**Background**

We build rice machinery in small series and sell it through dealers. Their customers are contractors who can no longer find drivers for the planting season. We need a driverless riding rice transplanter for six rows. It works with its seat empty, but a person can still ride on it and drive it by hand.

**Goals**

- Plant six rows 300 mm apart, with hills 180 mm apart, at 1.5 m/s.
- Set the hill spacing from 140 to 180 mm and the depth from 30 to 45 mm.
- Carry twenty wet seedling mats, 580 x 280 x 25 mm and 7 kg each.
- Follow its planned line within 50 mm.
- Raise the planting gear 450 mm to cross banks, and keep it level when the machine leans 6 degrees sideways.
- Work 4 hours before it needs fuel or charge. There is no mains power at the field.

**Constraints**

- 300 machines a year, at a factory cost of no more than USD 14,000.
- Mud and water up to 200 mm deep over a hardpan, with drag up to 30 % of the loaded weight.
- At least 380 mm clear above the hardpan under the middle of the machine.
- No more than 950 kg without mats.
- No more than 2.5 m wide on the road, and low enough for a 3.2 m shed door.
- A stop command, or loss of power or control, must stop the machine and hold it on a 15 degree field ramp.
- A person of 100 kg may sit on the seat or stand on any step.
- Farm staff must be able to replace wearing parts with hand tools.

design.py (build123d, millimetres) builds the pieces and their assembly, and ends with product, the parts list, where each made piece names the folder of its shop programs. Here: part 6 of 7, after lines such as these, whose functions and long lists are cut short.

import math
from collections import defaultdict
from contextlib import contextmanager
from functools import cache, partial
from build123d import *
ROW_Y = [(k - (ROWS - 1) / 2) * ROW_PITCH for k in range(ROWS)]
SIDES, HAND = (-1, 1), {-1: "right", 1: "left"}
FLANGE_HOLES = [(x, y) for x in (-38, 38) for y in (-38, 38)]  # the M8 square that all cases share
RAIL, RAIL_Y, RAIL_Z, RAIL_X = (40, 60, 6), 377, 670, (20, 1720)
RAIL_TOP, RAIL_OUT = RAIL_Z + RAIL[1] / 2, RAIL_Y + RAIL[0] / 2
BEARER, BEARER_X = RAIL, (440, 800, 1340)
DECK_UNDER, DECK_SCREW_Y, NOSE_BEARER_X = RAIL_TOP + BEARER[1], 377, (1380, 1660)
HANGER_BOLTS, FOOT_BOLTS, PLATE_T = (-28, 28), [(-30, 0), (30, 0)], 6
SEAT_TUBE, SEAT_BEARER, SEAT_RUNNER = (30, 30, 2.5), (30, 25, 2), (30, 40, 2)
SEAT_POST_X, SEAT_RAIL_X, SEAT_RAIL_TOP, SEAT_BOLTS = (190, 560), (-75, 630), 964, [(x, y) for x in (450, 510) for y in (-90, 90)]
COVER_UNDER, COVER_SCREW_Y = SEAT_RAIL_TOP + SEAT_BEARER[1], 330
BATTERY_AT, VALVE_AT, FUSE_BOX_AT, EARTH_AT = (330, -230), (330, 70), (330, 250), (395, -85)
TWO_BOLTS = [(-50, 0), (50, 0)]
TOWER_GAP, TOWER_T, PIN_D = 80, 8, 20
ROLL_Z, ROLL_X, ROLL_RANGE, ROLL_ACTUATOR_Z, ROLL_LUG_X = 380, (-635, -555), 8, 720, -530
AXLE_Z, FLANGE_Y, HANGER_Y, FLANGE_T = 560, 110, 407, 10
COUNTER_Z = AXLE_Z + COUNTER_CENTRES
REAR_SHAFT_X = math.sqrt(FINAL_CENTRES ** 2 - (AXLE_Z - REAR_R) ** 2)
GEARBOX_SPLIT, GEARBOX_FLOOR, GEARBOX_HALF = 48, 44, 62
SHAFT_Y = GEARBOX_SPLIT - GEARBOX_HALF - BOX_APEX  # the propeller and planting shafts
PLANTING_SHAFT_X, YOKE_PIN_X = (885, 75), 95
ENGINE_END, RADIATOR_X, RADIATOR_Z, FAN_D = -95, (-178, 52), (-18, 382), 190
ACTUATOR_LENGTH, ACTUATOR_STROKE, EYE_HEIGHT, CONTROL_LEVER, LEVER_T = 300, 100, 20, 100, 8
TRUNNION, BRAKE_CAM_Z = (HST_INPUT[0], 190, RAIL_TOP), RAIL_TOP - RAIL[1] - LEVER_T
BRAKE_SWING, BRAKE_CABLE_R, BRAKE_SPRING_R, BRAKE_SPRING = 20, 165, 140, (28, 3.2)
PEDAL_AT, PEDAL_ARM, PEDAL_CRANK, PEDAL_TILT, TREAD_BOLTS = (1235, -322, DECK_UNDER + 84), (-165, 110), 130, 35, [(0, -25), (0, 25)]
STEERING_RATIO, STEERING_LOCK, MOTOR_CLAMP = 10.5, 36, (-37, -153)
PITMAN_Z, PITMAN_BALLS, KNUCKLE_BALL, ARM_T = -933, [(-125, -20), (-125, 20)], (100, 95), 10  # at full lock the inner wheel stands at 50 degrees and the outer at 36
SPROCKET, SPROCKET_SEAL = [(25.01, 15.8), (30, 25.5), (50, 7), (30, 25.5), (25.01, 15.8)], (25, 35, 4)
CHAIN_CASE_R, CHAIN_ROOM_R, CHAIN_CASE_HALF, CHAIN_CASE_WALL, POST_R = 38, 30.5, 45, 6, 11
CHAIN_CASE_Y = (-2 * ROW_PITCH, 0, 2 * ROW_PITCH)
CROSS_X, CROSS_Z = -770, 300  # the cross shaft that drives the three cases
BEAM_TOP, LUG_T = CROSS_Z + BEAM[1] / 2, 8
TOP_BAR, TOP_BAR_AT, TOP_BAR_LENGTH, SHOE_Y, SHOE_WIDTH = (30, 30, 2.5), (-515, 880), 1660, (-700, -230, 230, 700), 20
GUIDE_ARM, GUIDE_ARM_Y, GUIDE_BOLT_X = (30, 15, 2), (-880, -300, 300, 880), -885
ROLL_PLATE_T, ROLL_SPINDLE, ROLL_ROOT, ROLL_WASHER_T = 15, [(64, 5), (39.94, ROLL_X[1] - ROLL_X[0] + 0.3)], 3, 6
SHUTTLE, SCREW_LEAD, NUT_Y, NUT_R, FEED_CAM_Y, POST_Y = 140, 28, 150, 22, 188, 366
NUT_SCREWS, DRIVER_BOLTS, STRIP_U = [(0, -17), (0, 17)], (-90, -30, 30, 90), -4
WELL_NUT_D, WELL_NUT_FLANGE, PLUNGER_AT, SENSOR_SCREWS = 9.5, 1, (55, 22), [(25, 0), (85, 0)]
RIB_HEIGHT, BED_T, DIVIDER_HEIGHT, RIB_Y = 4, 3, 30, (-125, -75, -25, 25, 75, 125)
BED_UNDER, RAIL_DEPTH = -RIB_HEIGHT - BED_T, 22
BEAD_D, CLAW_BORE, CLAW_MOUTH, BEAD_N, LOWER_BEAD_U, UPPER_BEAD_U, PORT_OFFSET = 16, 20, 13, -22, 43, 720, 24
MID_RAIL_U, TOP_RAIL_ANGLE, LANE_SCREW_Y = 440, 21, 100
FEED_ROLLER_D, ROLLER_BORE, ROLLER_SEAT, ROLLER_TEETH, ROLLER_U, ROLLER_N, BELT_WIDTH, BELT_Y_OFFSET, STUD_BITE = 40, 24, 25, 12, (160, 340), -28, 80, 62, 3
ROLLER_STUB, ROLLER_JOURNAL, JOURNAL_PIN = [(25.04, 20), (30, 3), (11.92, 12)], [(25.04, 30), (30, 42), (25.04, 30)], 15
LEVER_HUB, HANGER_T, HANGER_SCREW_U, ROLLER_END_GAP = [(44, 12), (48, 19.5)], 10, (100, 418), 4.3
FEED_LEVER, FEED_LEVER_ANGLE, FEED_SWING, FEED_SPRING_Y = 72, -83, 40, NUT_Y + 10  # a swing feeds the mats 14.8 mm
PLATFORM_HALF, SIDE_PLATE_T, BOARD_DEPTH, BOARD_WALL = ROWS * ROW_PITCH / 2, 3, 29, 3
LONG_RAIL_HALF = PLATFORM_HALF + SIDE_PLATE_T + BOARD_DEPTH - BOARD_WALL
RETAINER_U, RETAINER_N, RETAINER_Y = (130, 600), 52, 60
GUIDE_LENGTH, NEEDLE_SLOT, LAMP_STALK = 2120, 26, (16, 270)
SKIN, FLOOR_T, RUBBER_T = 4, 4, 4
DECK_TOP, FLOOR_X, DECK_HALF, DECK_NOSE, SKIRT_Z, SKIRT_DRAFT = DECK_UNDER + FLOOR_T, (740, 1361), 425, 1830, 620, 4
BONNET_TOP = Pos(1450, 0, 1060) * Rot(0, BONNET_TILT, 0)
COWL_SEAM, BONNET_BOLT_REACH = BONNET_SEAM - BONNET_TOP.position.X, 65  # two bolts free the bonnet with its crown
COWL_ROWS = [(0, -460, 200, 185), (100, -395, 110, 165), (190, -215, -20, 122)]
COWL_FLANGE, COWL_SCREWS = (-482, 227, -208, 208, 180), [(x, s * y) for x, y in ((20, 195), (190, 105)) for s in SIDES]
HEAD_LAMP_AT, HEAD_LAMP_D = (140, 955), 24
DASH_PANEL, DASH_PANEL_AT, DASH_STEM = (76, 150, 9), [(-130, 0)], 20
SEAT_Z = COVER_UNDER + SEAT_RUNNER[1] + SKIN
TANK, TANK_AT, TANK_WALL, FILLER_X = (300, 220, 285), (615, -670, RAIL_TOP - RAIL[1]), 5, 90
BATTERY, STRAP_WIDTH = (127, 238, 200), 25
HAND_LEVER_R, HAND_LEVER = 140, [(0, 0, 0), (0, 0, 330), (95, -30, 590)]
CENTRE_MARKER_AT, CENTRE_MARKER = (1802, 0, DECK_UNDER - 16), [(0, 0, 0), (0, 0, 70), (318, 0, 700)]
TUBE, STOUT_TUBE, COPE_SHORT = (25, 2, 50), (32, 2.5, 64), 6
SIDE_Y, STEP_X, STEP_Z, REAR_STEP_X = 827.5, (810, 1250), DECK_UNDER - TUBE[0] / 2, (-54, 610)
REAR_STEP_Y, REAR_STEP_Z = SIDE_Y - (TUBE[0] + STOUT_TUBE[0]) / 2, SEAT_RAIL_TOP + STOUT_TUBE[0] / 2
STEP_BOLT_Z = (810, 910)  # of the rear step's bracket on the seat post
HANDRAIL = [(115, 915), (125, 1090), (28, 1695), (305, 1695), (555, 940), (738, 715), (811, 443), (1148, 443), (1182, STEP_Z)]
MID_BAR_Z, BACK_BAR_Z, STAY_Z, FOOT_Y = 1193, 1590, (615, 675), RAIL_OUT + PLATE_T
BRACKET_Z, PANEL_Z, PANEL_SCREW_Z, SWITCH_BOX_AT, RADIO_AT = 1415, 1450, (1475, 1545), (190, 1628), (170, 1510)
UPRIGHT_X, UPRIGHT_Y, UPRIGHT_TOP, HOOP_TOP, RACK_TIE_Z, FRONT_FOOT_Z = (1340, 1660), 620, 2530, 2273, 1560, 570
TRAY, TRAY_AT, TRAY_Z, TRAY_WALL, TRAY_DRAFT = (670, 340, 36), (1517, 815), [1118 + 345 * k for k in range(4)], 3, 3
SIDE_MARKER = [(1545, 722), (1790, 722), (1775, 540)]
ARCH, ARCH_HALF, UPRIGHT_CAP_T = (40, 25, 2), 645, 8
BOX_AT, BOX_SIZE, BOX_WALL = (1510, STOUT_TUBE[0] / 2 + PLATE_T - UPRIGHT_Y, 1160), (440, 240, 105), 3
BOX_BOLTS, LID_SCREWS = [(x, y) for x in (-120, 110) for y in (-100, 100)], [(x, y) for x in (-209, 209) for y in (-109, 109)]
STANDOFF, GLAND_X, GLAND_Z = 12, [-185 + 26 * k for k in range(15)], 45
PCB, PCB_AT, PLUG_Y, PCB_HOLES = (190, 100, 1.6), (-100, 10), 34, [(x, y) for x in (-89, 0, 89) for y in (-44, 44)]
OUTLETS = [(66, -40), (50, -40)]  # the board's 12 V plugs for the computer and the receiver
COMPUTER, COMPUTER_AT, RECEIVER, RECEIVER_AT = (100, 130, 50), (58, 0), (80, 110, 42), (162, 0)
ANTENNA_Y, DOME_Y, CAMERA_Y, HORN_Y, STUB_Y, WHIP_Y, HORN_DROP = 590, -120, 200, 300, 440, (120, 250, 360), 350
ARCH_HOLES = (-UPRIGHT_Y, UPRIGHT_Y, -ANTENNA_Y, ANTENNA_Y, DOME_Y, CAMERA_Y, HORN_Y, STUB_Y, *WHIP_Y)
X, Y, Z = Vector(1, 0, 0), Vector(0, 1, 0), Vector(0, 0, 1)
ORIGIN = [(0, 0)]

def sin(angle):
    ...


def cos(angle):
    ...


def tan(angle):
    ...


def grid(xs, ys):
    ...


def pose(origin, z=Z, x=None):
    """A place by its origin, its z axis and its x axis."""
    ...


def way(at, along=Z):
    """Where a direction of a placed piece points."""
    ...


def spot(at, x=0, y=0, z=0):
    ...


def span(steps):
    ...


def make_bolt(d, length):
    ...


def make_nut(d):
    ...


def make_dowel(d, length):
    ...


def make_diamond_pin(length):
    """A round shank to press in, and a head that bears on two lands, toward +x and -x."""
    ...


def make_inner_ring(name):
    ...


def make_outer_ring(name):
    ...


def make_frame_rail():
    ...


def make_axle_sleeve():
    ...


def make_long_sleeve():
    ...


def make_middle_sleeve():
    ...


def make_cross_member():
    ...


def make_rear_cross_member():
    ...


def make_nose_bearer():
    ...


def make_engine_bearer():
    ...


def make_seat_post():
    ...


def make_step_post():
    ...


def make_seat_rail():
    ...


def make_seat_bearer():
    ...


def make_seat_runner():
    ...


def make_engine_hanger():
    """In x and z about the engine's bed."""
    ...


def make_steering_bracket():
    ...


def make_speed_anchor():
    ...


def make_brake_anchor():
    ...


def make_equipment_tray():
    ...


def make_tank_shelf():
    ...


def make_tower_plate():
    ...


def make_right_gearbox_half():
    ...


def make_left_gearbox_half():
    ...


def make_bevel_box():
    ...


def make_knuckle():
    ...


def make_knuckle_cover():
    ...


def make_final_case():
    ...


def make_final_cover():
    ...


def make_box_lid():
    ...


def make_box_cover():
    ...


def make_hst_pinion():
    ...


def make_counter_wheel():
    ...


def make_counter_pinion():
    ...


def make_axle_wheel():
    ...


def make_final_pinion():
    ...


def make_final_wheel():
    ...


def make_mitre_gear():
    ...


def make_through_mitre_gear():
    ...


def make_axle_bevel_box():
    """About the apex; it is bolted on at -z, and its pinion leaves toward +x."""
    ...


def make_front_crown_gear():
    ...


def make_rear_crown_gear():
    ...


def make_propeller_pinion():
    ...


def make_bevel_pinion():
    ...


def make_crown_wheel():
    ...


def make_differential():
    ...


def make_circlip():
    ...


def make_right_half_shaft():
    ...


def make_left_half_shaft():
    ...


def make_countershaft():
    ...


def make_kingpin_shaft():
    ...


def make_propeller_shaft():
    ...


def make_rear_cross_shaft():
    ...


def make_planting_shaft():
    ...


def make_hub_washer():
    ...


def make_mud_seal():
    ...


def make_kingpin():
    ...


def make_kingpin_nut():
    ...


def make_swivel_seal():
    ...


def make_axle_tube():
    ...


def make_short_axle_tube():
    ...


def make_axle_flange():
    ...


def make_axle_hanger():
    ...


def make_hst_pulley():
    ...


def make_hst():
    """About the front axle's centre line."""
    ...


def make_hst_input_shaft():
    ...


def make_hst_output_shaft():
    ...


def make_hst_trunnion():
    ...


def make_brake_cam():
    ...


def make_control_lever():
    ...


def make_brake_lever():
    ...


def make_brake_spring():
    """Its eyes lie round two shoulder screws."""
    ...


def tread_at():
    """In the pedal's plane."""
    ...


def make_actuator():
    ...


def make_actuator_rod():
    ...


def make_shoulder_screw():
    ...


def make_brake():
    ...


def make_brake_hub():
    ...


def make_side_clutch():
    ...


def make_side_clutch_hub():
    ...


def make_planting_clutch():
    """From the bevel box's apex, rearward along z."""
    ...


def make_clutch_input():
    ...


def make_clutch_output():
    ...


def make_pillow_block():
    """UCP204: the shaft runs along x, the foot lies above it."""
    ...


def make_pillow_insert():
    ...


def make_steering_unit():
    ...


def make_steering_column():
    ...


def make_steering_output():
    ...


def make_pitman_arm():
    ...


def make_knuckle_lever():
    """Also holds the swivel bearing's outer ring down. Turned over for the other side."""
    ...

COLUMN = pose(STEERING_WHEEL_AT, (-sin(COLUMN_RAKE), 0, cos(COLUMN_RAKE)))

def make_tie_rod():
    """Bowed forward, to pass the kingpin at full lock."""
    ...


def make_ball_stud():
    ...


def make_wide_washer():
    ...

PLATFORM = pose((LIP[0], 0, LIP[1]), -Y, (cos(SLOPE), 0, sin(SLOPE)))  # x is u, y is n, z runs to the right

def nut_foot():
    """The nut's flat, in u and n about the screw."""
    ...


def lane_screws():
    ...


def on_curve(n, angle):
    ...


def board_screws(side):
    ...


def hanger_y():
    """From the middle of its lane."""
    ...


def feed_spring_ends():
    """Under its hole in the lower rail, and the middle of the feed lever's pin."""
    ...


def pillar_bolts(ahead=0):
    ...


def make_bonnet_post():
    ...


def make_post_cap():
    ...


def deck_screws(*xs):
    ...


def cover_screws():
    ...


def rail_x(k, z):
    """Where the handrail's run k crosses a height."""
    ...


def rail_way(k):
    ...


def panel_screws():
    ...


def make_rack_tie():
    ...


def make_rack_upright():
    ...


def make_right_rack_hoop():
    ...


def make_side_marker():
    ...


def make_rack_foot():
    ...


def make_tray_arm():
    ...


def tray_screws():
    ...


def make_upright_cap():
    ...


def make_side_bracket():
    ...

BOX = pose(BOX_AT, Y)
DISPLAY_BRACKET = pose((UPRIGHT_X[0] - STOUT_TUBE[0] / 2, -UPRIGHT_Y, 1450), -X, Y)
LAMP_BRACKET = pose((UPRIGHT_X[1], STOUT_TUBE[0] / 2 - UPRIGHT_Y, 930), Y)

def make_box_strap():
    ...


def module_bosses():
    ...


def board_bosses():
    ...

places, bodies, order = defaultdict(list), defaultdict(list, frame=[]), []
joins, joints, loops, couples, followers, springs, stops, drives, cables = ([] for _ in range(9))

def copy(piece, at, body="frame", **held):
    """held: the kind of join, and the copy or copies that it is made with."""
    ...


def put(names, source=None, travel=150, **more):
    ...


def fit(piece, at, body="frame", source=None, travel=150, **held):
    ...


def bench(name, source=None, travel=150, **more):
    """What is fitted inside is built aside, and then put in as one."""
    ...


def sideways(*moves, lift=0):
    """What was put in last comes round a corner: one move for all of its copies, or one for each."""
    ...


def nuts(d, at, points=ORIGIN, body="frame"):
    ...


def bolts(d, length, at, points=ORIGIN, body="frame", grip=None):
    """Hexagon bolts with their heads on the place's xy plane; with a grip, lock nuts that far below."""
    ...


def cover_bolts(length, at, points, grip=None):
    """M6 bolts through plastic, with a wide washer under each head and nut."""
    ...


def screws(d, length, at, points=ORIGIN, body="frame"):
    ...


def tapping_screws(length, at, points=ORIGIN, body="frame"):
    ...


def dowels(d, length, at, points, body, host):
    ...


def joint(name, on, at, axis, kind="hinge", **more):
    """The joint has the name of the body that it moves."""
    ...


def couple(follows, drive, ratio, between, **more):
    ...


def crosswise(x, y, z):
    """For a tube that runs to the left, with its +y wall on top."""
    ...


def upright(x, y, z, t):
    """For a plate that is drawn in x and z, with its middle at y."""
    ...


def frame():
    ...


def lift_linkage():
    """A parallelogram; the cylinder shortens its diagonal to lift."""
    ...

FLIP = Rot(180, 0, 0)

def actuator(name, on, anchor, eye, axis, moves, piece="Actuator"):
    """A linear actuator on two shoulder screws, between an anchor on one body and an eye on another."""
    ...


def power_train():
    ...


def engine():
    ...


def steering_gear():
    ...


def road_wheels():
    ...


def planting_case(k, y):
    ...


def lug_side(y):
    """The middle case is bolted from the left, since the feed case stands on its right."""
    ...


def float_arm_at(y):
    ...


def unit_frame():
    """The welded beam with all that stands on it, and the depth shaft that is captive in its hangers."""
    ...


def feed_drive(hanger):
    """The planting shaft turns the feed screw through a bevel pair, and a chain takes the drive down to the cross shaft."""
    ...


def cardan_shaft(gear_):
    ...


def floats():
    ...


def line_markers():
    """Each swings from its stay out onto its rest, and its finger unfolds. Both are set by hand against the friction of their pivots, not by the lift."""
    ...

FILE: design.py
def platform():
    at = lambda u=0, n=0, y=0: PLATFORM * Pos(u, n, -y)
    bed = lambda y, n=0: at(0, n, y) * Rot(-90, 0, 0)  # x is u, y is y, z is n
    out, body = way(PLATFORM, Y), joint("shuttle", "levelling", at(LOWER_BEAD_U, BEAD_N).position, Y, "slide", range=[-SHUTTLE, SHUTTLE])
    put([copy("Lower slide rail", at(LOWER_BEAD_U, 0, PLATFORM_HALF), body), copy("Upper slide rail", at(UPPER_BEAD_U, 0, LONG_RAIL_HALF), body), copy("Platform rail", at(MID_RAIL_U, 0, LONG_RAIL_HALF), body),
         copy("Platform rail", at(*on_curve(-0.15, TOP_RAIL_ANGLE), LONG_RAIL_HALF) * Rot(0, 0, -TOP_RAIL_ANGLE), body)])
    fit("Slide liner", at(LOWER_BEAD_U, BEAD_N, PLATFORM_HALF), body, Y, 2 * PLATFORM_HALF + 20)
    fit("Nut strip", bed(NUT_Y, BED_UNDER - RAIL_DEPTH + 2.5) * Pos(MID_RAIL_U + STRIP_U, 0, 0), body, Y, 900)
    put([copy("Slide shoe", upright(TOP_BAR_AT[0], y, TOP_BAR_AT[1] + TOP_BAR[1] / 2, SHOE_WIDTH), "levelling") for y in SHOE_Y], Y, 1700)
    lanes = [fit("Lane", bed(y), body, out, 100) for y in ROW_Y]
    tapping_screws(13, bed(0, -RIB_HEIGHT), grid([u + PORT_OFFSET for u in (LOWER_BEAD_U, UPPER_BEAD_U)], lane_screws()), body)
    joint("mat feed", body, at(ROLLER_U[0], ROLLER_N).position, -Y, range=[0, FEED_SWING])
    joint("idle roller", body, at(ROLLER_U[1], ROLLER_N).position, -Y)
    slope, half, rollers = way(PLATFORM, X), ROLLER_JOURNAL[1][1] / 2, defaultdict(list)
    axle = lambda u, y, s=1: pose(at(u, ROLLER_N, y).position, Y * s, slope)
    shafts = list(zip(ROLLER_U, ("mat feed", "idle roller")))
    with bench("feed belts", -out, 100):
        fit("Roller hanger", at(y=NUT_Y + hanger_y() + HANGER_T / 2), body)
        journals = put([copy("Roller journal", axle(u, NUT_Y - span(ROLLER_JOURNAL) / 2), shaft) for u, shaft in shafts], Y, 80)
        with bench("feed lever", Y, 80):
            lever_at, hub_at = at(ROLLER_U[0], ROLLER_N, NUT_Y) * Rot(0, 0, FEED_LEVER_ANGLE), axle(ROLLER_U[0], NUT_Y + half - 0.1 - span(LEVER_HUB))
            hub = fit("Lever hub", hub_at, "mat feed")
            lever = fit("Feed lever", lever_at * Pos(0, 0, NUT_Y - spot(hub_at, z=LEVER_HUB[0][1]).Y), "mat feed", -Y, 30, weld=hub)
            middle = hub_at * Pos(0, 0, span(LEVER_HUB) / 2)
            fit("Freewheel", middle * Pos(0, 0, -10), "mat feed", Y, 30, press=[hub, journals[0]])
            for face in (middle, middle * FLIP):
                fit("Hub seal", face * Pos(0, 0, 10.5), "mat feed", way(face), 20, press=hub)
            dowels(10, 120, lever_at * Pos(FEED_LEVER, 0, -60), ORIGIN, "mat feed", lever)
        for (u, shaft), journal, back in zip(shafts, journals, SIDES):
            for s, piece in zip(SIDES, ("Feed roller", "Short feed roller")):
                rollers[s].append(fit(piece, axle(u, NUT_Y + s * half, s), shaft, Y * s, 40, press=journal))
                dowels(5, 32, axle(u, NUT_Y + s * (half + JOURNAL_PIN)) * pose((-16 * back, 0, 0), X * back), ORIGIN, shaft, [rollers[s][-1], journal])
                fit("Roller stub", axle(u, s * (PLATFORM_HALF - ROLLER_END_GAP - ROLLER_STUB[0][1]), s), shaft, Y * s, 40, press=rollers[s][-1])
        belt_ys = [y + s * BELT_Y_OFFSET for y in ROW_Y for s in SIDES]
        belts = put([copy("Feed belt", at(ROLLER_U[0], ROLLER_N, y), body) for y in belt_ys], in_place="threaded")
    tapping_screws(19, bed(NUT_Y, -RIB_HEIGHT), grid(HANGER_SCREW_U, [hanger_y()]), body)
    for y, belt in zip(belt_ys, belts):
        couple("idle roller", "mat feed", None, rollers[1 if y > NUT_Y else -1][::-1], belt=belt)
    spring_at = at(y=FEED_SPRING_Y)
    hook, eye = (spot(spring_at, *end) for end in feed_spring_ends())
    springs.append({"copy": put(copy("Feed spring", spring_at, body), in_place="opened"), "from": [body, hook], "to": ["mat feed", eye]})
    for y, lane in zip(ROW_Y, lanes):
        fit("Seedling mats", bed(y), body, out, 150, rests=lane)
    with bench("retainer", out):
        bars = put([copy("Retainer bar", at(u, RETAINER_N, PLATFORM_HALF), body) for u in RETAINER_U])
        put([copy("Mat retainer", bed(y, RETAINER_N - 10), body, weld=bars) for y in ROW_Y], -out, 30)
    for s in SIDES:
        face = lambda y: pose(at(y=s * y).position, Y * s, way(PLATFORM, X))
        stalk_at = pose(at(RETAINER_U[1] + 18, 45, s * (PLATFORM_HALF - LAMP_STALK[0] / 2)).position, (-sin(10), 0, cos(10)))
        with bench(HAND[s] + " side plate", Y * s, 60):
            plate = fit("Side plate", at(y=s * (PLATFORM_HALF + SIDE_PLATE_T / 2) + SIDE_PLATE_T / 2), body)
            fit("Lamp stalk", stalk_at, body, Y * -s, 30, weld=plate)
            put([copy("Flanged bush", pose(at(u, ROLLER_N, s * PLATFORM_HALF).position, Y * -s), body, press=plate) for u in ROLLER_U], Y * -s, 20)
        outside = face(PLATFORM_HALF + SIDE_PLATE_T)
        tapping_screws(19, outside, [(LOWER_BEAD_U + PORT_OFFSET + 7, -s * (BED_UNDER - RAIL_DEPTH / 2))], body)
        bolts(6, 16, outside, grid(RETAINER_U, [-s * RETAINER_N]), body)
        fit(HAND[s].title() + " side board", outside, body, Y * s, 60)
        tapping_screws(19, face(LONG_RAIL_HALF + BOARD_WALL), board_screws(s), body)
        fit("Work lamp", stalk_at * Pos(0, 0, LAMP_STALK[1]), body, way(stalk_at), 40)


def planting_unit():
    joint("levelling", "hitch", (sum(ROLL_X) / 2, 0, ROLL_Z), X, range=[-ROLL_RANGE, ROLL_RANGE])
    joint("cross shaft", "levelling", (CROSS_X, 0, CROSS_Z), Y)
    with bench("planting unit", path=[X * -80.4, Vector(-400, -50, -130)]):
        hangers = unit_frame()
        floats()
        for k, y in enumerate(CHAIN_CASE_Y):
            with bench(f"planting case {k + 1}", path=[X * -100, Vector(-300, 0, 90)]):
                planting_case(k, y)
            bolts(8, 100, pose((CROSS_X, y - lug_side(y) * CHAIN_CASE_HALF, CROSS_Z), Y * -lug_side(y)), FLANGE_HOLES, "levelling")
        cardan_shaft(feed_drive(hangers[1]))
        half = CHAIN_CASE_Y[2] + span(SPROCKET) / 2
        fit("Cross shaft", pose((CROSS_X, -half, CROSS_Z), Y, Z), "cross shaft", Y, 1600)
        for s in SIDES:
            fit("Wide washer", pose((CROSS_X, s * half, CROSS_Z), Y * s), "cross shaft", Y * s, 30)
            bolts(8, 20, pose((CROSS_X, s * (half + 2), CROSS_Z), Y * s), body="cross shaft")
            sideways(Vector(-150, 0, 400), lift=40)
        top = Vector(TOP_BAR_AT[0], 0, TOP_BAR_AT[1] + TOP_BAR[1] / 2)
        fit("Tilt sensor", pose(top + Y * 120, Z, -Y), "levelling", Z, 30)
        bolts(6, 45, Pos(top + (0, 120, 4)), ORIGIN, "levelling", TOP_BAR[1] + 4)
        with bench("platform", path=[Y * 90, Z * 300]):
            platform()
            fit("Guide rail", PLATFORM * Pos(0, 0, -GUIDE_LENGTH / 2), "levelling", Y, GUIDE_LENGTH)
        bolts(6, 30, Pos(GUIDE_BOLT_X, 0, BEAM_TOP) * FLIP, grid([0], GUIDE_ARM_Y), "levelling", GUIDE_ARM[1] + 4)
        bolts(6, 50, Pos(top - Z * TOP_BAR[1]) * FLIP, grid([0], SHOE_Y), "levelling", TOP_BAR[1] + 8)
        under = PLATFORM * pose((MID_RAIL_U, BED_UNDER - RAIL_DEPTH, -NUT_Y), -Y, -X)
        fit("Shuttle driver", under, "shuttle", way(under), 30)
        bolts(6, 16, under * Pos(0, 0, PLATE_T), grid([-STRIP_U], DRIVER_BOLTS), "shuttle")
        screws(6, 14, places["Feed nut"][0] * nut_foot() * Pos(0, 0, PLATE_T), NUT_SCREWS, "shuttle")
        line_markers()
    dowels(6, 32, pose((YOKE_PIN_X, SHAFT_Y + 16, COUNTER_Z), -Y), ORIGIN, "planting shaft", ["Front yoke-1", "Planting shaft-1"])
    sideways(X * -250, lift=80)
    end = pose((ROLL_X[1] + 0.3, 0, ROLL_Z), X)
    fit("Roll washer", end, "levelling", X, 30)
    bolts(12, 30, end * Pos(0, 0, ROLL_WASHER_T), body="levelling")
    anchor = Vector(ROLL_LUG_X - LEVER_T, TOWER_GAP / 2 + TOWER_T + 42, ROLL_ACTUATOR_Z)
    drives.append({"joint": "levelling", "by": actuator("levelling", "hitch", anchor, anchor + Y * ACTUATOR_LENGTH, -X, "levelling", "Roll actuator"), "rated": 290, "peak": 340, "speed": 2, "brake": True})


def push_on(piece, at, corners, depth, host, body="frame"):
    """A grip or tip on the end of a bent rod."""
    before, end = (spot(at, *p) for p in corners[-2:])
    along = (end - before).normalized()
    fit(piece, pose(end - along * depth, along), body, along, depth + 10, press=host)


def side_frame(s):
    out, face = Y * s, Rot(0, 0, 90 - 90 * s)
    with bench(HAND[s] + " side frame", out, 500):
        rail = fit("Handrail", pose((0, s * SIDE_Y, 0), -Y))
        fit("Mid bar", pose((rail_x(1, MID_BAR_Z), s * SIDE_Y, MID_BAR_Z), X, Z), source=-rail_way(1), travel=60, weld=rail)
        step = fit("Step frame", Pos(sum(STEP_X) / 2, 0, STEP_Z) * face, source=Z, travel=60, weld=rail)
        rear = fit("Rear step frame", Pos(sum(REAR_STEP_X) / 2, 0, REAR_STEP_Z) * face, source=-out, weld=rail)
        bracket = pose((SEAT_POST_X[0] - (SEAT_TUBE[1] + (1 + s) * PLATE_T) / 2, 0, 0), X * s, out)
        fit("Step bracket", bracket, source=-out, travel=30, weld=rear)
        fit("Step skirt", upright(REAR_STEP_X[0] + STOUT_TUBE[2] - 14, s * REAR_STEP_Y, SEAT_RAIL_TOP, 3), source=-Z, travel=30, weld=rear)
        stays = [fit("Step stay", pose((rail_x(k, z), s * FOOT_Y, z), out, rail_way(k)), source=-out, weld=rail) for k, z in zip((5, 7), STAY_Z)]
        if s < 0:
            fit("Tank guard", pose((0, s * REAR_STEP_Y, 0), -Y), source=-X, travel=60, weld=[rear, stays[0]])
            put([copy("Rail bracket", pose((rail_x(k, BRACKET_Z), -SIDE_Y - TUBE[0] / 2, BRACKET_Z), out, rail_way(k)), weld=rail) for k in (1, 3)], out, 30)
        for x, stay in zip(STEP_X, stays):
            fit("Step foot", upright(x, s * (RAIL_OUT + PLATE_T / 2), RAIL_Z, PLATE_T), source=-out, weld=[step, stay])
    fit("Tube plug", pose((HANDRAIL[0][0], s * SIDE_Y, HANDRAIL[0][1]), -rail_way(0)), source=-rail_way(0), travel=30, press=rail)
    for x in STEP_X:
        bolts(8, 60, pose((x, s * FOOT_Y, RAIL_Z), out), FOOT_BOLTS, grip=PLATE_T + RAIL[0])
    bolts(8, 50, pose((SEAT_POST_X[0] - SEAT_TUBE[1] / 2 - PLATE_T, s * RAIL_Y, 0), -X, Z), grid(STEP_BOLT_Z, [0]), grip=PLATE_T + SEAT_TUBE[1])
    top = Pos(sum(REAR_STEP_X) / 2, 0, REAR_STEP_Z + STOUT_TUBE[0] / 2)
    plate = fit("Rear step plate", top * face, source=Z, travel=60)
    bolts(8, 80, Pos(0, 0, top.position.Z + FLOOR_T), grid(REAR_STEP_X, [s * RAIL_Y]), grip=FLOOR_T + STOUT_TUBE[0] + SEAT_TUBE[1])
    fit("Rear step mat", top * Pos(0, s * 600, FLOOR_T), source=Z, glue=plate)
    inside = SIDE_Y - TUBE[0] / 2
    fit("Rail panel" if s < 0 else "Radio plate", upright(0, s * (inside - 1), 0, 2), source=-out)
    tapping_screws(13, pose((0, s * (inside - 2), 0), -out), [(x, s * z) for x, z in panel_screws()])


def rack(s):
    out, y, r = Y * s, s * UPRIGHT_Y, STOUT_TUBE[0] / 2
    with bench(HAND[s] + " rack", out, 300):
        post = fit("Rack upright", pose((UPRIGHT_X[0], 0, 0), X * s, out))
        tie = fit("Rack tie", pose((UPRIGHT_X[0], y, RACK_TIE_Z), X, Z), source=X, weld=post)
        hoop = fit(HAND[s].title() + " rack hoop", Pos(), source=X, weld=[post, tie])
        feet = [(UPRIGHT_X[0], s * FOOT_Y, RAIL_Z), (UPRIGHT_X[1], s * (FOOT_Y + PLATE_T), FRONT_FOOT_Z)]
        for x, foot, tube in zip(UPRIGHT_X, feet, (post, hoop)):
            fit("Rack foot", pose(foot, -out), source=-out, weld=tube)
            put([copy("Tray arm", pose((x, y, z), -Z, X * -s), weld=tube) for z in TRAY_Z], X * -s, 60)
        fit("Upright cap", Pos(UPRIGHT_X[0], y, UPRIGHT_TOP), source=Z, weld=post)
        marker_at = pose((0, y, 0), -Y)
        marker = fit("Side marker", marker_at, source=X, weld=hoop)
        if s < 0:
            put([copy("Box strap", BOX * Pos(0, v, -PLATE_T), weld=[post, hoop]) for _, v in BOX_BOLTS[:2]], Y)
            fit("Side bracket", DISPLAY_BRACKET, source=-X, weld=post)
            fit("Side bracket", LAMP_BRACKET, source=Y, weld=hoop)
    for foot, length, grip in zip(feet, (60, 25), (PLATE_T + RAIL[0], 2 * PLATE_T)):
        bolts(8, length, pose(foot, out), FOOT_BOLTS, grip=grip)
    push_on("Marker tip", marker_at, SIDE_MARKER, 30, marker)


def trays():
    for z in TRAY_Z:
        for s in SIDES:
            at = Pos(TRAY_AT[0], s * TRAY_AT[1], z)
            fit("Seedling tray", at, source=Z)
            tapping_screws(9.5, at * Pos(0, 0, TRAY_WALL), tray_screws())
            sideways(X * -600, lift=80)


def supplies():
    tray = RAIL_TOP + PLATE_T
    fit("Battery", Pos(*BATTERY_AT, tray), source=Z, travel=400, rests="Equipment tray-1")
    put(copy("Battery strap", pose((*BATTERY_AT, tray), -Y), tie="Equipment tray-1"), in_place="tied")
    for piece, at in (("Lift valve", VALVE_AT), ("Fuse box", FUSE_BOX_AT)):
        fit(piece, Pos(*at, tray), source=Z, travel=100)
        bolts(6, 16, Pos(*at, tray + 10), TWO_BOLTS)
    fit("Earth lug", pose((*EARTH_AT, tray), Z, -X), source=Z, travel=100)
    bolts(6, 12, Pos(*EARTH_AT, tray + 3))


def tank():
    at = Pos(TANK_AT)
    with bench("tank", -X, 900):
        shell = fit("Fuel tank", at, rests="Tank shelf-1")
        fit("Fuel pickup", at * Pos(-FILLER_X, 45, TANK[2]), source=Z, travel=300, press=shell)
        fit("Filler cap", at * Pos(FILLER_X, -45, TANK[2]), source=Z, press=shell)
    put(copy("Tank strap", pose(TANK_AT, -Y), tie=shell), in_place="tied")


def brake_pedal(floor):
    """A foot on the pad frees both actuators, and then adds to the brake spring through a cable."""
    at, boss = pose(PEDAL_AT, -Y), EYE_HEIGHT - LEVER_T - 0.3
    body, face = joint("pedal", "frame", at.position, -Y), at * Pos(0, 0, -boss - 0.15)
    fit("Pedal lug", face * Pos(0, 0, -FLANGE_T), source=Z, travel=30, weld=floor)
    with bench(body, Z):
        pedal = fit("Brake pedal", at, body)
        fit("Pedal boss", at * Pos(0, 0, -boss), body, Y, 20, weld=pedal)
        tread = at * tread_at()
        fit("Pedal tread", tread, body, way(tread), 20, weld=pedal)
        fit("Pedal switch", tread * Pos(0, 0, FLOOR_T), body, way(tread), 20)
        bolts(6, 12, tread * FLIP, TREAD_BOLTS, body)
    fit("Shoulder screw", face, source=-Y, travel=35)
    couples.append({"follows": body, "drive": "brake lever", "ratio": -BRAKE_CABLE_R / PEDAL_CRANK, "cable": True})


def bodywork():
    axis = way(COLUMN)
    behind = rail_way(1).cross(Y)
    crossing = Vector(rail_x(1, BACK_BAR_Z), 0, BACK_BAR_Z)
    bar = fit("Back bar", pose(crossing + behind * TUBE[0] - Y * (SIDE_Y + 20), Y, behind), source=behind)
    for s in SIDES:
        fit("Tube plug", pose(crossing + behind * TUBE[0] + Y * s * (SIDE_Y + 20), Y * s), source=Y * s, travel=30, press=bar)
    bolts(6, 60, pose(crossing + behind * 1.5 * TUBE[0], behind, Y), grid([-SIDE_Y, SIDE_Y], [0]), grip=2 * TUBE[0])
    floor = fit("Floor", Pos(0, 0, DECK_UNDER), source=axis, travel=100)
    brake_pedal(floor)
    deck = fit("Front deck", Pos(), source=Z, travel=400)
    bolts(6, 12, Pos(0, 0, DECK_TOP), deck_screws(*BEARER_X[1:]))
    cover_bolts(12, Pos(0, 0, DECK_TOP), deck_screws(NOSE_BEARER_X[0] + 30, NOSE_BEARER_X[1] - 30))
    put([copy("Floor mat", pose((935, 0, DECK_TOP), Z, Y), glue=floor), *[copy("Step mat", Pos(sum(STEP_X) / 2, s * 620, DECK_TOP), glue=floor) for s in SIDES]], Z, 30)
    put([copy("Deck mat", at, glue=deck) for at in (Pos(0, 0, DECK_TOP + RUBBER_T) * FLIP, Pos(0, 0, DECK_TOP))], Z, 30)
    fit("Bumper pad", pose((DECK_NOSE + (DECK_TOP - SKIRT_Z - 6) * tan(SKIRT_DRAFT), 0, SKIRT_Z + 6), (cos(SKIRT_DRAFT), 0, sin(SKIRT_DRAFT)), Y), source=X, glue=deck)
    fit("Rear cover", Pos(), source=Z, travel=300)
    tapping_screws(16, Pos(0, 0, COVER_UNDER + SKIN), cover_screws())
    fit("Seat", Pos(0, 0, SEAT_Z), source=Z)
    bolts(8, 60, Pos(0, 0, COVER_UNDER) * FLIP, SEAT_BOLTS)
    sideways(Y * 1000, lift=140)
    fit("Column cover", Pos(), source=axis, travel=700)
    cowl = fit("Dash cowl", BONNET_TOP, source=axis, travel=400)
    fit("Instrument panel", BONNET_TOP * Pos(*DASH_PANEL_AT[0], COWL_ROWS[2][0]), source=way(BONNET_TOP), travel=40, glue=cowl)
    cover_bolts(16, BONNET_TOP * Pos(0, 0, SKIN), pillar_bolts())
    motor = put([copy("Steering motor", COLUMN, clamp="Steering unit-1"), copy("Steering rotor", COLUMN, "steering wheel")], axis, 200)
    bolts(8, 25, COLUMN * pose((MOTOR_CLAMP[0], -14, MOTOR_CLAMP[1]), -Y))
    drives.append({"joint": "steering", "by": motor, "rated": 10 * STEERING_RATIO, "peak": 20 * STEERING_RATIO, "speed": 57})  # the motor alone; the booster adds to it
    fit("Steering wheel", COLUMN, "steering wheel", axis, 80)
    nuts(12, COLUMN * Pos(0, 0, -25), body="steering wheel")
    with bench("bonnet", way(BONNET_TOP), 400):
        bonnet = fit("Bonnet", Pos())
        for hand in ("Right", "Left"):
            fit(hand + " head lamp", Pos(), source=-X, travel=40, press=bonnet)
            fit(hand + " lens", Pos(), source=X, glue=bonnet)
        fit("Bonnet crown", BONNET_TOP, source=Z)
        cover_bolts(20, BONNET_TOP * Pos(0, 0, SKIN), COWL_SCREWS, grip=2 * SKIN)
    cover_bolts(16, BONNET_TOP * Pos(0, 0, SKIN), pillar_bolts(BONNET_BOLT_REACH))
    lever_at = Pos(TRUNNION) * Pos(0, HAND_LEVER_R, LEVER_T)
    lever = fit("Hand lever", lever_at, "speed lever", Z, 80)
    bolts(10, 30, lever_at * Pos(0, 0, -LEVER_T) * FLIP, body="speed lever")
    push_on("Lever knob", lever_at, HAND_LEVER, 30, lever, "speed lever")
    with bench("centre marker", Z, 40):
        marker = fit("Centre marker", Pos(CENTRE_MARKER_AT))
        put(copy("Nut M8", Pos(*CENTRE_MARKER_AT[:2], DECK_TOP)), -Z, 40)
        push_on("Marker flag", Pos(CENTRE_MARKER_AT), CENTRE_MARKER, 60, marker)
    nuts(8, Pos(*CENTRE_MARKER_AT[:2], DECK_UNDER) * FLIP)
    trays()


def field_load():
    fit("Spare mat", Pos(105, -630, REAR_STEP_Z + STOUT_TUBE[0] / 2 + FLOOR_T + RUBBER_T), source=Z, rests="Rear step mat-1")
    sideways(X * 350)
    fit("Nursery trays", Pos(935, -600, DECK_TOP + RUBBER_T), source=Z, rests="Step mat-1")


def guidance_kit():
    low = UPRIGHT_TOP + UPRIGHT_CAP_T
    above, below = (lambda y: Pos(UPRIGHT_X[0], y, low + ARCH[1])), (lambda y: Pos(UPRIGHT_X[0], y, low) * FLIP)
    with bench("arch", Z):
        arch = fit("Arch", crosswise(UPRIGHT_X[0], -ARCH_HALF, low + ARCH[1] / 2))
        put([copy("Short sleeve", Pos(UPRIGHT_X[0], y, low), weld=arch) for y in ARCH_HOLES], Z, 40)
    bolts(8, 35, above(0), grid([0], [-UPRIGHT_Y, UPRIGHT_Y]))
    for piece, ys, seat, back in (("GNSS antenna", (-ANTENNA_Y, ANTENNA_Y), above, below), ("Whip aerial", WHIP_Y, above, below), ("Stub aerial", [STUB_Y], above, below),
                                  ("Dome camera", [DOME_Y], below, above), ("Row camera", [CAMERA_Y], below, above)):
        for y in ys:
            fit(piece, seat(y), source=way(seat(y)))
            nuts(8, back(y))
    fit("Horn stalk", below(HORN_Y), source=-Z)
    bolts(8, 40, above(HORN_Y))
    fit("Horn", below(HORN_Y) * Pos(0, 0, HORN_DROP), source=-Z)
    for piece, at in (("Display", DISPLAY_BRACKET * Pos(115, 0, PLATE_T)), ("Front lamp", LAMP_BRACKET * Pos(115, 0, 0) * FLIP)):
        fit(piece, at, source=way(at), travel=30)
        nuts(8, at * Pos(0, 0, -PLATE_T) * FLIP)
    inside = SIDE_Y - TUBE[0] / 2
    fit("Switch hood", pose((SWITCH_BOX_AT[0], 2 - inside - 42, SWITCH_BOX_AT[1] + 104), -Z, Y), source=Z)
    for piece, (x, z), y, behind in (("Switch box", SWITCH_BOX_AT, -inside, 3.5), ("Radio", RADIO_AT, inside - 2, 2)):
        at = pose((x, y, z), -Y)
        fit(piece, at, source=-Z, travel=40)
        bolts(6, 12, at * Pos(0, 0, -behind) * FLIP, TWO_BOLTS)
    fit("Stop button", places["Switch box"][0] * Pos(-48, -14, 66), source=-Y, travel=40)
    fit("Control box", BOX, source=Y, travel=60)
    put([copy("Sealing washer", BOX * Pos(*at, BOX_WALL)) for at in BOX_BOLTS], Y, 130)
    sideways(X * 600)
    bolts(6, 12, BOX * Pos(0, 0, BOX_WALL + 1), BOX_BOLTS)
    sideways(X * 600, lift=130)
    for piece, at in (("Drive board", PCB_AT), ("Computer", COMPUTER_AT), ("Receiver", RECEIVER_AT)):
        fit(piece, BOX * Pos(*at, STANDOFF), source=Y, travel=110)
    screws(3, 8, BOX * Pos(0, 0, STANDOFF + PCB[2]), board_bosses())
    sideways(X * 600, lift=130)
    screws(4, 10, BOX * Pos(0, 0, STANDOFF + 3), module_bosses())
    sideways(X * 600, lift=130)
    fit("Control box lid", BOX * Pos(0, 0, BOX_SIZE[2]), source=Y, travel=30)
    screws(5, 20, BOX * Pos(0, 0, BOX_SIZE[2] + 8), LID_SCREWS)


def cable(d, *corners, finish="black rubber"):
    """Straight runs with bends of four diameters. A body's name among the corners carries those that follow it."""
    body, points = "frame", []
    for corner in corners:
        if isinstance(corner, str):
            body = corner
        else:
            points.append((body, Vector(corner)))
    runs = [b - a for (_, a), (_, b) in zip(points, points[1:])]
    through = [[*points[0], runs[0].normalized()]]
    for (body, point), before, after in zip(points[1:], runs, runs[1:]):
        reach = min(max(4 * d * tan(before.get_angle(after) / 2), 20), 0.48 * before.length, 0.48 * after.length)
        through += [[body, point + run.normalized() * s * reach, run.normalized()] for s, run in zip(SIDES, (before, after))]
    cables.append({"d": d, "finish": finish, "through": through + [[*points[-1], runs[-1].normalized()]]})


def loom(k, corners):
    """The way of the k-th cable in a bundle."""
    shift = Vector(k % 3 - 1, k // 3 % 3 - 1, (k + k // 3) % 3 - 1) * 7
    return [c if isinstance(c, str) else Vector(c) + shift for c in corners]


def gland(k, plug_x=None):
    """From a plug on the drive board, or from the module above the gland, out of the control box."""
    x, floor = GLAND_X[k], BOX_SIZE[1] / 2
    module_ = COMPUTER if x < RECEIVER_AT[0] - RECEIVER[0] / 2 else RECEIVER
    inside = [(x, module_[1] / 2, GLAND_Z)] if plug_x is None else [(PCB_AT[0] + plug_x, PCB_AT[1] + PLUG_Y, z) for z in (STANDOFF + PCB[2], GLAND_Z + 25)] + [(x, floor - 25, GLAND_Z)]
    return [spot(BOX, *p) for p in (*inside, (x, floor + 70, GLAND_Z))]


def wiring():
    """Looms run in corrugated conduit, tied to the tubes every 200 mm; the ties are not drawn."""
    down = [(1365, -585, 880), (1365, -585, 690), (1365, -490, 605), (1365, -325, 605), (1280, -325, 665)]
    over = [(620, -325, 665), (620, -230, 725), (620, 250, 725)]
    to_unit = [(230, 250, 830), (100, 100, 920), (30, 90, 945), "upper link", (-80, 70, 915), (-400, 70, 835)]
    up = [(1303, -553, 970), (1303, -622, 970), (1303, -622, UPRIGHT_TOP + 20)]
    fuse = lambda k: [(FUSE_BOX_AT[0] - 22 + 22 * (k % 3), FUSE_BOX_AT[1] - 48 + 32 * (k // 3), z) for z in (RAIL_TOP + PLATE_T + 70, 860)]
    forward = lambda k: [*fuse(k), *loom(k, [(530, 250, 830), *over[::-1]])]
    terminal = lambda s: [(BATTERY_AT[0] + 43.5 + x, BATTERY_AT[1] + s * 95, RAIL_TOP + PLATE_T + BATTERY[2] + 12) for x in (0, 70)]
    earth = [(EARTH_AT[0] - x, EARTH_AT[1], RAIL_TOP + PLATE_T + z) for x, z in ((36, 6), (110, 6), (110, 110))]
    # battery, starter and alternator; their returns meet at the frame's earth bolt
    cable(9, *terminal(1), (430, 120, 918), *fuse(0)[::-1], finish="red rubber")
    cable(9, *terminal(-1), (443, -85, 870), *earth[::-1])
    cable(9, *earth, (520, -85, 800), (620, -200, 740), *loom(0, [over[0], (1385, -325, 665)]), (1485, -300, 590), (1485, ENGINE_END, 590))
    cable(9, *forward(1), (1340, -325, 665), (1340, -100, 665), (1435, -30, 690), (1435, 40, 690), finish="red rubber")
    cable(6, (1435, 60, 725), (1435, 60, 820), (1435, 10, 820), finish="red rubber")
    # stop solenoid, fans, pedal switch, instruments, head lamps, steering motor and governor
    bay = [(1300, -325, 665), (1300, -130, 665), (1300, -130, 900)]
    cable(5, *forward(2), *loom(2, bay), (1420, -80, 890), (1478, -80, 890))
    cable(5, *forward(3), *loom(3, bay), (1430, -90, 905), (1430, -140, 905))
    cable(5, (1430, -140, 890), (1430, -115, 890), (1430, -115, 720), (1430, -140, 720))
    pad = lambda z: spot(places["Pedal switch"][0], 28 + z, 20, 6)
    cable(5, *forward(11), (1120, -325, 690), (1211, PEDAL_AT[1] - LEVER_T / 2, 735), (1211, PEDAL_AT[1] - LEVER_T / 2, 790), (1160, -350, 830), "pedal", pad(50), pad(0))
    cable(5, *forward(4), *loom(5, bay), *[spot(BONNET_TOP, *DASH_PANEL_AT[0], z) for z in (-70, COWL_ROWS[2][0] - 20)])
    lamp = lambda s: [(1640, s * HEAD_LAMP_AT[0], HEAD_LAMP_AT[1]), (1690, s * HEAD_LAMP_AT[0], HEAD_LAMP_AT[1])]
    cable(4, *forward(4), *loom(4, bay), (1380, -130, 955), *lamp(-1))
    cable(4, *lamp(-1)[::-1], *lamp(1))
    column = lambda y: [spot(COLUMN, *p) for p in ((0, y - 110, -740), (0, y - 110, -640), (36, y, -520), (36, y, -160))]
    cable(8, *forward(5), (1265, -325, 660), *column(5))
    cable(5, *gland(8), *loom(8, down), *column(-5))
    cable(5, *gland(8), *loom(6, [*down, *bay[1:]]), (1420, -55, 890), (1478, -55, 890))
    # stop loop: key switch and stop button, and the remote's relay
    for k, s, start in ((6, -1, [(230, -850, 1583), (230, -850, 1520)]), (7, 1, [(200, 790, 1425), (200, 790, 1370)])):
        y = start[0][1]
        cable(7, *start, (425, y, 1300), (555, s * (850 if s < 0 else 790), 1040), (650, y, 1020), (650, s * 790, 948), (650, s * 440, 948), (620, s * 330, 890), (480, 150 + 40 * s, 890), *fuse(k)[::-1])
    # control box: supply, actuators, valve, clutch and sensors
    cable(8, *gland(0, -76), *loom(8, down), *forward(8)[::-1])
    can = Vector(PCB_AT) + (80, -22)
    cable(4, *[spot(BOX, x, can.Y, z) for x, z in ((can.X, STANDOFF + PCB[2]), (can.X, GLAND_Z), (COMPUTER_AT[0] - COMPUTER[0] / 2, GLAND_Z))])
    # the computer's and the receiver's supplies, and the data lead between them
    face, side = COMPUTER_AT[0] - COMPUTER[0] / 2, -COMPUTER[1] / 2 - 26
    outlet = lambda k: [(PCB_AT[0] + OUTLETS[k][0], PCB_AT[1] + OUTLETS[k][1], z) for z in (STANDOFF + PCB[2], GLAND_Z + 5)]
    cable(4, *[spot(BOX, *p) for p in (*outlet(0), (face, PCB_AT[1] + OUTLETS[0][1], GLAND_Z + 5))])
    cable(4, *[spot(BOX, *p) for p in (*outlet(1), (-20, side, GLAND_Z), (RECEIVER_AT[0] - 25, side, GLAND_Z - 10), (RECEIVER_AT[0] - 25, -RECEIVER[1] / 2, GLAND_Z - 10))])
    cable(4, *[spot(BOX, x, y, 24) for x, y in ((COMPUTER_AT[0] + 30, -COMPUTER[1] / 2), (COMPUTER_AT[0] + 30, side), (RECEIVER_AT[0] + 25, side), (RECEIVER_AT[0] + 25, -RECEIVER[1] / 2))])
    cable(6, *gland(1, -58), *loom(1, down), (840, -325, 665), (840, -240, 735), (840, 325, 735), "speed actuator", (973, 325, 718))
    cable(6, *gland(2, -38), *loom(2, down), (480, -325, 665), (480, -240, 625), (480, 110, 625), "brake actuator", (359, 110, 650))
    cable(6, *gland(3, -18), *loom(3, [*down, *over, (530, 250, 830), *to_unit]), "levelling actuator", (-450, 190, 682), (-530, 190, 682))
    cable(6, *gland(4, 19), *loom(4, [*down, *over[:2]]), (620, -60, 725), (500, -60, 810), (330, -60, 810), (330, -60, 754), (330, -15, 754))
    cable(5, (330, -15, 754), (330, -50, 754), (330, -50, 820), (330, 170, 820), (330, 145, 774))
    cable(5, *gland(5, 40), *loom(5, down), (880, -325, 665), (880, -240, 730), (880, -67, 730))
    cable(5, *gland(6, 72), *loom(6, [*down, *over, (530, 250, 830), *to_unit]), "levelling", (-450, 150, 903), (-502, 150, 903))
    cable(4, "levelling", (-515, 170, 903), (-515, 205, 903), (-470, 205, 880), (-470, 280, 600), (-625, 120, 265), (-740, 70, 265), (-850, 70, 262), "depth", (-910, 58, 250), *[spot(float_arm_at(0), PLUNGER_AT[0], y, 24) for y in (58, 32)])
    # work lamps, with a loop for the platform's stroke
    behind = lambda u, n, y: spot(PLATFORM, u, n, -y)
    cable(6, *fuse(9), *loom(7, to_unit), "levelling", (-470, 60, 930), (-500, 0, 930), (-560, 0, 880), "shuttle", behind(560, -40, 0), behind(560, BED_UNDER, 0))
    for s, at in zip(SIDES, places["Work lamp"]):
        cable(5, "shuttle", behind(560, BED_UNDER, 0), behind(560, -45, s * 40), behind(560, -45, s * 840), behind(560, -78, s * 890), behind(560, -78, s * 945), behind(570, 60, s * 945), spot(at, 30, s * 15, -90), spot(at, 30, s * 15, 15))
    cable(5, *forward(10), *loom(0, down[:0:-1]), (1450, -585, 850), (1700, -560, 850), (1750, -560, 900), (1750, -612, 900))
    # display, and what stands on the arch
    top, x = UPRIGHT_TOP + 20, UPRIGHT_X[0]
    cable(6, *gland(9), *loom(0, [*up[:2], (1303, -622, 1330)]), (1303, -560, 1400), (1273, -560, 1400))
    ends = ((7, 54, [(1303, HORN_Y, top), (x - 14, HORN_Y, top - 80), (x - 14, HORN_Y, top - 372)]), (10, None, [(1303, DOME_Y - 90, top), (1303, DOME_Y - 90, top - 45), (x - 20, DOME_Y - 47, top - 45)]),
            (11, None, [(1303, CAMERA_Y, top), (1295, CAMERA_Y, top - 85), (x - 26, CAMERA_Y, top - 116)]), (14, None, [(x - 42, ANTENNA_Y, top), (x - 42, ANTENNA_Y, top + 53)]))
    for k, plug_x, end in ends:
        cable(5, *gland(k, plug_x), *loom(k, up), *end)
    cable(5, *gland(13), *loom(13, [*up[:2], (1303, -622, top - 120)]), (x - 42, -ANTENNA_Y, top - 40), (x - 42, -ANTENNA_Y, top + 53))
    for k, y in ((12, STUB_Y), *zip((9, 10, 11), WHIP_Y)):
        cable(3, *gland(k), *loom(12, up), (1296, y - 40, top), (1296, y, top + 20), (x - 13, y, top + 20))

def plumbing():
    """Oil runs from the pump through the steering booster to the lift valve, and back."""
    valve = lambda x, y: [(VALVE_AT[0] + x, VALVE_AT[1] + y, z) for z in (RAIL_TOP + PLATE_T + 75, 875)]
    port = lambda x: [spot(COLUMN, x, y, -655) for y in (54, 140)]
    cable(12, (1258, 140, 673), *port(12)[::-1])
    cable(12, *port(-12), (1170, 140, 730), (920, 140, 735), (850, 140, 680), (700, 140, 680), (500, 85, 875), *valve(20, 15)[::-1])
    cable(12, *valve(20, -15), (500, 55, 875), (700, 165, 666), (1089, 165, 666))
    barrel = places["Lift cylinder"][0]
    for y, along in ((-15, 130), (15, 340)):
        cable(12, *valve(-20, y), (200, 125 + y, 875), (40, 125 + y, 865), "cylinder", spot(barrel, along, 0, 125 + y), spot(barrel, along, 0, 30))
    cable(10, (525, -610, 935), (525, -440, 935), (525, -300, 800), (600, -300, 650), (1400, -300, 650), (1520, -260, 592), (1520, ENGINE_END, 592))  # fuel
    cable(7, (537, -616, 935), (537, -440, 935), (537, -286, 800), (610, -286, 650), (1395, -286, 650), (1545, -250, 592), (1545, ENGINE_END, 592))  # its return
    for s in SIDES:  # Bowden cables from the pitman arm; they cross, since the arm pulls the one on the outside of the turn
        cable(6, "steering", spot(COLUMN, -70, s * 35, PITMAN_Z + ARM_T / 2), "frame", (1235, s * 335, 500), (1180, s * 335, 612), (300 + 8 * s, s * 335, 612), (300 + 8 * s, -s * 300, 600), (260, -s * 438, AXLE_Z), (REAR_SHAFT_X + 43, -s * 438, AXLE_Z))
    crank, eye = Vector(PEDAL_AT) - (0, LEVER_T / 2, PEDAL_CRANK), Vector(REAR_SHAFT_X, GEARBOX_SPLIT + BRAKE_CABLE_R, BRAKE_CAM_Z + LEVER_T / 2)
    cable(6, "pedal", crank, "frame", crank - X * 250, (900, -270, 640), (560, -270, 625), (560, 230, 620), eye + (200, 8, -16), "brake lever", eye)  # the pedal's Bowden cable
    for z in (626, 810):  # coolant
        cable(26, (1566, -175, z), (1566, ENGINE_END, z))


def lay_out():
    frame()
    power_train()
    steering_gear()
    for side in SIDES:
        rack(side)
    engine()
    supplies()
    for side in SIDES:
        side_frame(side)
    tank()
    lift_linkage()
    road_wheels()
    planting_unit()
    bodywork()
    guidance_kit()
    wiring()
    plumbing()
    field_load()


if __name__ == "__main__":
    lay_out()
    assembly = Compound(children=[
        *[at * make_frame_rail() for at in places["Frame rail"]],  # Frame rail
        *[at * make_axle_sleeve() for at in places["Axle sleeve"]],  # Axle sleeve
        *[at * make_long_sleeve() for at in places["Long sleeve"]],  # Long sleeve
        *[at * make_cross_member() for at in places["Cross member"]],  # Cross member
        *[at * make_rear_cross_member() for at in places["Rear cross member"]],  # Rear cross member
        *[at * make_equipment_tray() for at in places["Equipment tray"]],  # Equipment tray
        *[at * make_nose_bearer() for at in places["Nose bearer"]],  # Nose bearer
        *[at * make_engine_hanger() for at in places["Engine hanger"]],  # Engine hanger
        *[at * make_step_post() for at in places["Step post"]],  # Step post
        *[at * make_seat_post() for at in places["Seat post"]],  # Seat post
        *[at * make_middle_sleeve() for at in places["Middle sleeve"]],  # Middle sleeve
        *[at * make_seat_rail() for at in places["Seat rail"]],  # Seat rail
        *[at * make_engine_bearer() for at in places["Engine bearer"]],  # Engine bearer
        *[at * make_seat_bearer() for at in places["Seat bearer"]],  # Seat bearer
        *[at * make_tower_plate() for at in places["Tower plate"]],  # Tower plate
        *[at * make_seat_runner() for at in places["Seat runner"]],  # Seat runner
        *[at * make_bonnet_post() for at in places["Bonnet post"]],  # Bonnet post
        *[at * make_post_cap() for at in places["Post cap"]],  # Post cap
        *[at * make_steering_bracket() for at in places["Steering bracket"]],  # Steering bracket
        *[at * make_speed_anchor() for at in places["Speed anchor"]],  # Speed anchor
        *[at * make_brake_anchor() for at in places["Brake anchor"]],  # Brake anchor
        *[at * make_tank_shelf() for at in places["Tank shelf"]],  # Tank shelf
        *[at * make_left_gearbox_half() for at in places["Left gearbox half"]],  # Left gearbox half
        *[at * make_outer_ring("6006") for at in places["Outer ring 6006"]],  # Outer ring 6006
        *[at * make_inner_ring("6006") for at in places["Inner ring 6006"]],  # Inner ring 6006
        *[at * make_counter_wheel() for at in places["Counter wheel"]],  # Counter wheel
        *[at * make_differential() for at in places["Differential"]],  # Differential
        *[at * make_axle_wheel() for at in places["Axle wheel"]],  # Axle wheel
        *[at * make_circlip() for at in places["Circlip"]],  # Circlip
        *[at * make_counter_pinion() for at in places["Counter pinion"]],  # Counter pinion
        *[at * make_dowel(6, 16) for at in places["Dowel 6x16"]],  # Dowel 6x16
        *[at * make_right_gearbox_half() for at in places["Right gearbox half"]],  # Right gearbox half
        *[at * make_bolt(8, 30) for at in places["Bolt M8x30"]],  # Bolt M8x30
        *[at * make_countershaft() for at in places["Countershaft"]],  # Countershaft
        *[at * make_bevel_box() for at in places["Bevel box"]],  # Bevel box
        *[at * make_through_mitre_gear() for at in places["Through mitre gear"]],  # Through mitre gear
        *[at * make_mitre_gear() for at in places["Mitre gear"]],  # Mitre gear
        *[at * make_planting_clutch() for at in places["Planting clutch"]],  # Planting clutch
        *[at * make_clutch_input() for at in places["Clutch input"]],  # Clutch input
        *[at * make_clutch_output() for at in places["Clutch output"]],  # Clutch output
        *[at * make_bolt(6, 130) for at in places["Bolt M6x130"]],  # Bolt M6x130
        *[at * make_box_cover() for at in places["Box cover"]],  # Box cover
        *[at * make_bolt(8, 110) for at in places["Bolt M8x110"]],  # Bolt M8x110
        *[at * make_axle_bevel_box() for at in places["Axle bevel box"]],  # Axle bevel box
        *[at * make_front_crown_gear() for at in places["Front crown gear"]],  # Front crown gear
        *[at * make_propeller_pinion() for at in places["Propeller pinion"]],  # Propeller pinion
        *[at * make_bolt(8, 90) for at in places["Bolt M8x90"]],  # Bolt M8x90
        *[at * make_right_half_shaft() for at in places["Right half shaft"]],  # Right half shaft
        *[at * make_axle_hanger() for at in places["Axle hanger"]],  # Axle hanger
        *[at * make_short_axle_tube() for at in places["Short axle tube"]],  # Short axle tube
        *[at * make_axle_flange() for at in places["Axle flange"]],  # Axle flange
        *[at * make_bolt(8, 25) for at in places["Bolt M8x25"]],  # Bolt M8x25
        *[at * make_left_half_shaft() for at in places["Left half shaft"]],  # Left half shaft
        *[at * make_axle_tube() for at in places["Axle tube"]],  # Axle tube
        *[at * make_hst() for at in places["HST"]],  # HST
        *[at * make_hst_output_shaft() for at in places["HST output shaft"]],  # HST output shaft
        *[at * make_hst_input_shaft() for at in places["HST input shaft"]],  # HST input shaft
        *[at * make_hst_trunnion() for at in places["HST trunnion"]],  # HST trunnion
        *[at * make_hst_pulley() for at in places["HST pulley"]],  # HST pulley
        *[at * make_hst_pinion() for at in places["HST pinion"]],  # HST pinion
        *[at * make_wide_washer() for at in places["Wide washer"]],  # Wide washer
        *[at * make_bolt(8, 20) for at in places["Bolt M8x20"]],  # Bolt M8x20
        *[at * make_kingpin() for at in places["Kingpin"]],  # Kingpin
        *[at * make_bolt(6, 16) for at in places["Bolt M6x16"]],  # Bolt M6x16
        *[at * make_knuckle_lever() for at in places["Knuckle lever"]],  # Knuckle lever
        *[at * make_swivel_seal() for at in places["Swivel seal"]],  # Swivel seal
        *[at * make_outer_ring("DAC4074") for at in places["Outer ring DAC4074"]],  # Outer ring DAC4074
        *[at * make_inner_ring("DAC4074") for at in places["Inner ring DAC4074"]],  # Inner ring DAC4074
        *[at * make_kingpin_nut() for at in places["Kingpin nut"]],  # Kingpin nut
        *[at * make_box_lid() for at in places["Box lid"]],  # Box lid
        *[at * make_bolt(8, 120) for at in places["Bolt M8x120"]],  # Bolt M8x120
        *[at * make_knuckle() for at in places["Knuckle"]],  # Knuckle
        *[at * make_outer_ring("6008") for at in places["Outer ring 6008"]],  # Outer ring 6008
        *[at * make_inner_ring("6008") for at in places["Inner ring 6008"]],  # Inner ring 6008
        *[at * make_bevel_pinion() for at in places["Bevel pinion"]],  # Bevel pinion
        *[at * make_crown_wheel() for at in places["Crown wheel"]],  # Crown wheel
        *[at * make_knuckle_cover() for at in places["Knuckle cover"]],  # Knuckle cover
        *[at * make_mud_seal() for at in places["Mud seal"]],  # Mud seal
        *[at * make_kingpin_shaft() for at in places["Kingpin shaft"]],  # Kingpin shaft
        *[at * make_propeller_shaft() for at in places["Propeller shaft"]],  # Propeller shaft
        *[at * make_brake() for at in places["Brake"]],  # Brake
        *[at * make_brake_hub() for at in places["Brake hub"]],  # Brake hub
        *[at * make_brake_cam() for at in places["Brake cam"]],  # Brake cam
        *[at * make_rear_crown_gear() for at in places["Rear crown gear"]],  # Rear crown gear
        *[at * make_rear_cross_shaft() for at in places["Rear cross shaft"]],  # Rear cross shaft
        *[at * make_final_case() for at in places["Final case"]],  # Final case
        *[at * make_outer_ring("NJ1008") for at in places["Outer ring NJ1008"]],  # Outer ring NJ1008
        *[at * make_inner_ring("NJ1008") for at in places["Inner ring NJ1008"]],  # Inner ring NJ1008
        *[at * make_final_wheel() for at in places["Final wheel"]],  # Final wheel
        *[at * make_final_pinion() for at in places["Final pinion"]],  # Final pinion
        *[at * make_final_cover() for at in places["Final cover"]],  # Final cover
        *[at * make_dowel(10, 28) for at in places["Dowel 10x28"]],  # Dowel 10x28
        *[at * make_side_clutch() for at in places["Side clutch"]],  # Side clutch
        *[at * make_side_clutch_hub() for at in places["Side clutch hub"]],  # Side clutch hub
        *[at * make_dowel(10, 20) for at in places["Dowel 10x20"]],  # Dowel 10x20
        *[at * make_diamond_pin(20) for at in places["Diamond pin 10x20"]],  # Diamond pin 10x20
        *[at * make_diamond_pin(28) for at in places["Diamond pin 10x28"]],  # Diamond pin 10x28
        *[at * make_bolt(12, 70) for at in places["Bolt M12x70"]],  # Bolt M12x70
        *[at * make_nut(12) for at in places["Nut M12"]],  # Nut M12
        *[at * make_planting_shaft() for at in places["Planting shaft"]],  # Planting shaft
        *[at * make_pillow_block() for at in places["Pillow block"]],  # Pillow block
        *[at * make_pillow_insert() for at in places["Pillow insert"]],  # Pillow insert
        *[at * make_bolt(10, 90) for at in places["Bolt M10x90"]],  # Bolt M10x90
        *[at * make_nut(10) for at in places["Nut M10"]],  # Nut M10
        *[at * make_control_lever() for at in places["Control lever"]],  # Control lever
        *[at * make_actuator() for at in places["Actuator"]],  # Actuator
        *[at * make_actuator_rod() for at in places["Actuator rod"]],  # Actuator rod
        *[at * make_shoulder_screw() for at in places["Shoulder screw"]],  # Shoulder screw
        *[at * make_brake_lever() for at in places["Brake lever"]],  # Brake lever
        *[at * make_brake_spring() for at in places["Brake spring"]],  # Brake spring
        *[at * make_steering_unit() for at in places["Steering unit"]],  # Steering unit
        *[at * make_steering_column() for at in places["Steering column"]],  # Steering column
        *[at * make_steering_output() for at in places["Steering output"]],  # Steering output
        *[at * make_nut(8) for at in places["Nut M8"]],  # Nut M8
        *[at * make_pitman_arm() for at in places["Pitman arm"]],  # Pitman arm
        *[at * make_hub_washer() for at in places["Hub washer"]],  # Hub washer
        *[at * make_bolt(12, 25) for at in places["Bolt M12x25"]],  # Bolt M12x25
        *[at * make_ball_stud() for at in places["Ball stud"]],  # Ball stud
        *[at * make_tie_rod() for at in places["Tie rod"]],  # Tie rod
        *[at * make_rack_upright() for at in places["Rack upright"]],  # Rack upright
        *[at * make_rack_tie() for at in places["Rack tie"]],  # Rack tie
        *[at * make_right_rack_hoop() for at in places["Right rack hoop"]],  # Right rack hoop
        *[at * make_rack_foot() for at in places["Rack foot"]],  # Rack foot
        *[at * make_tray_arm() for at in places["Tray arm"]],  # Tray arm
        *[at * make_upright_cap() for at in places["Upright cap"]],  # Upright cap
        *[at * make_side_marker() for at in places["Side marker"]],  # Side marker
        *[at * make_box_strap() for at in places["Box strap"]],  # Box strap
        *[at * make_side_bracket() for at in places["Side bracket"]],  # Side bracket
        *[at * make_bolt(8, 60) for at in places["Bolt M8x60"]],  # Bolt M8x60
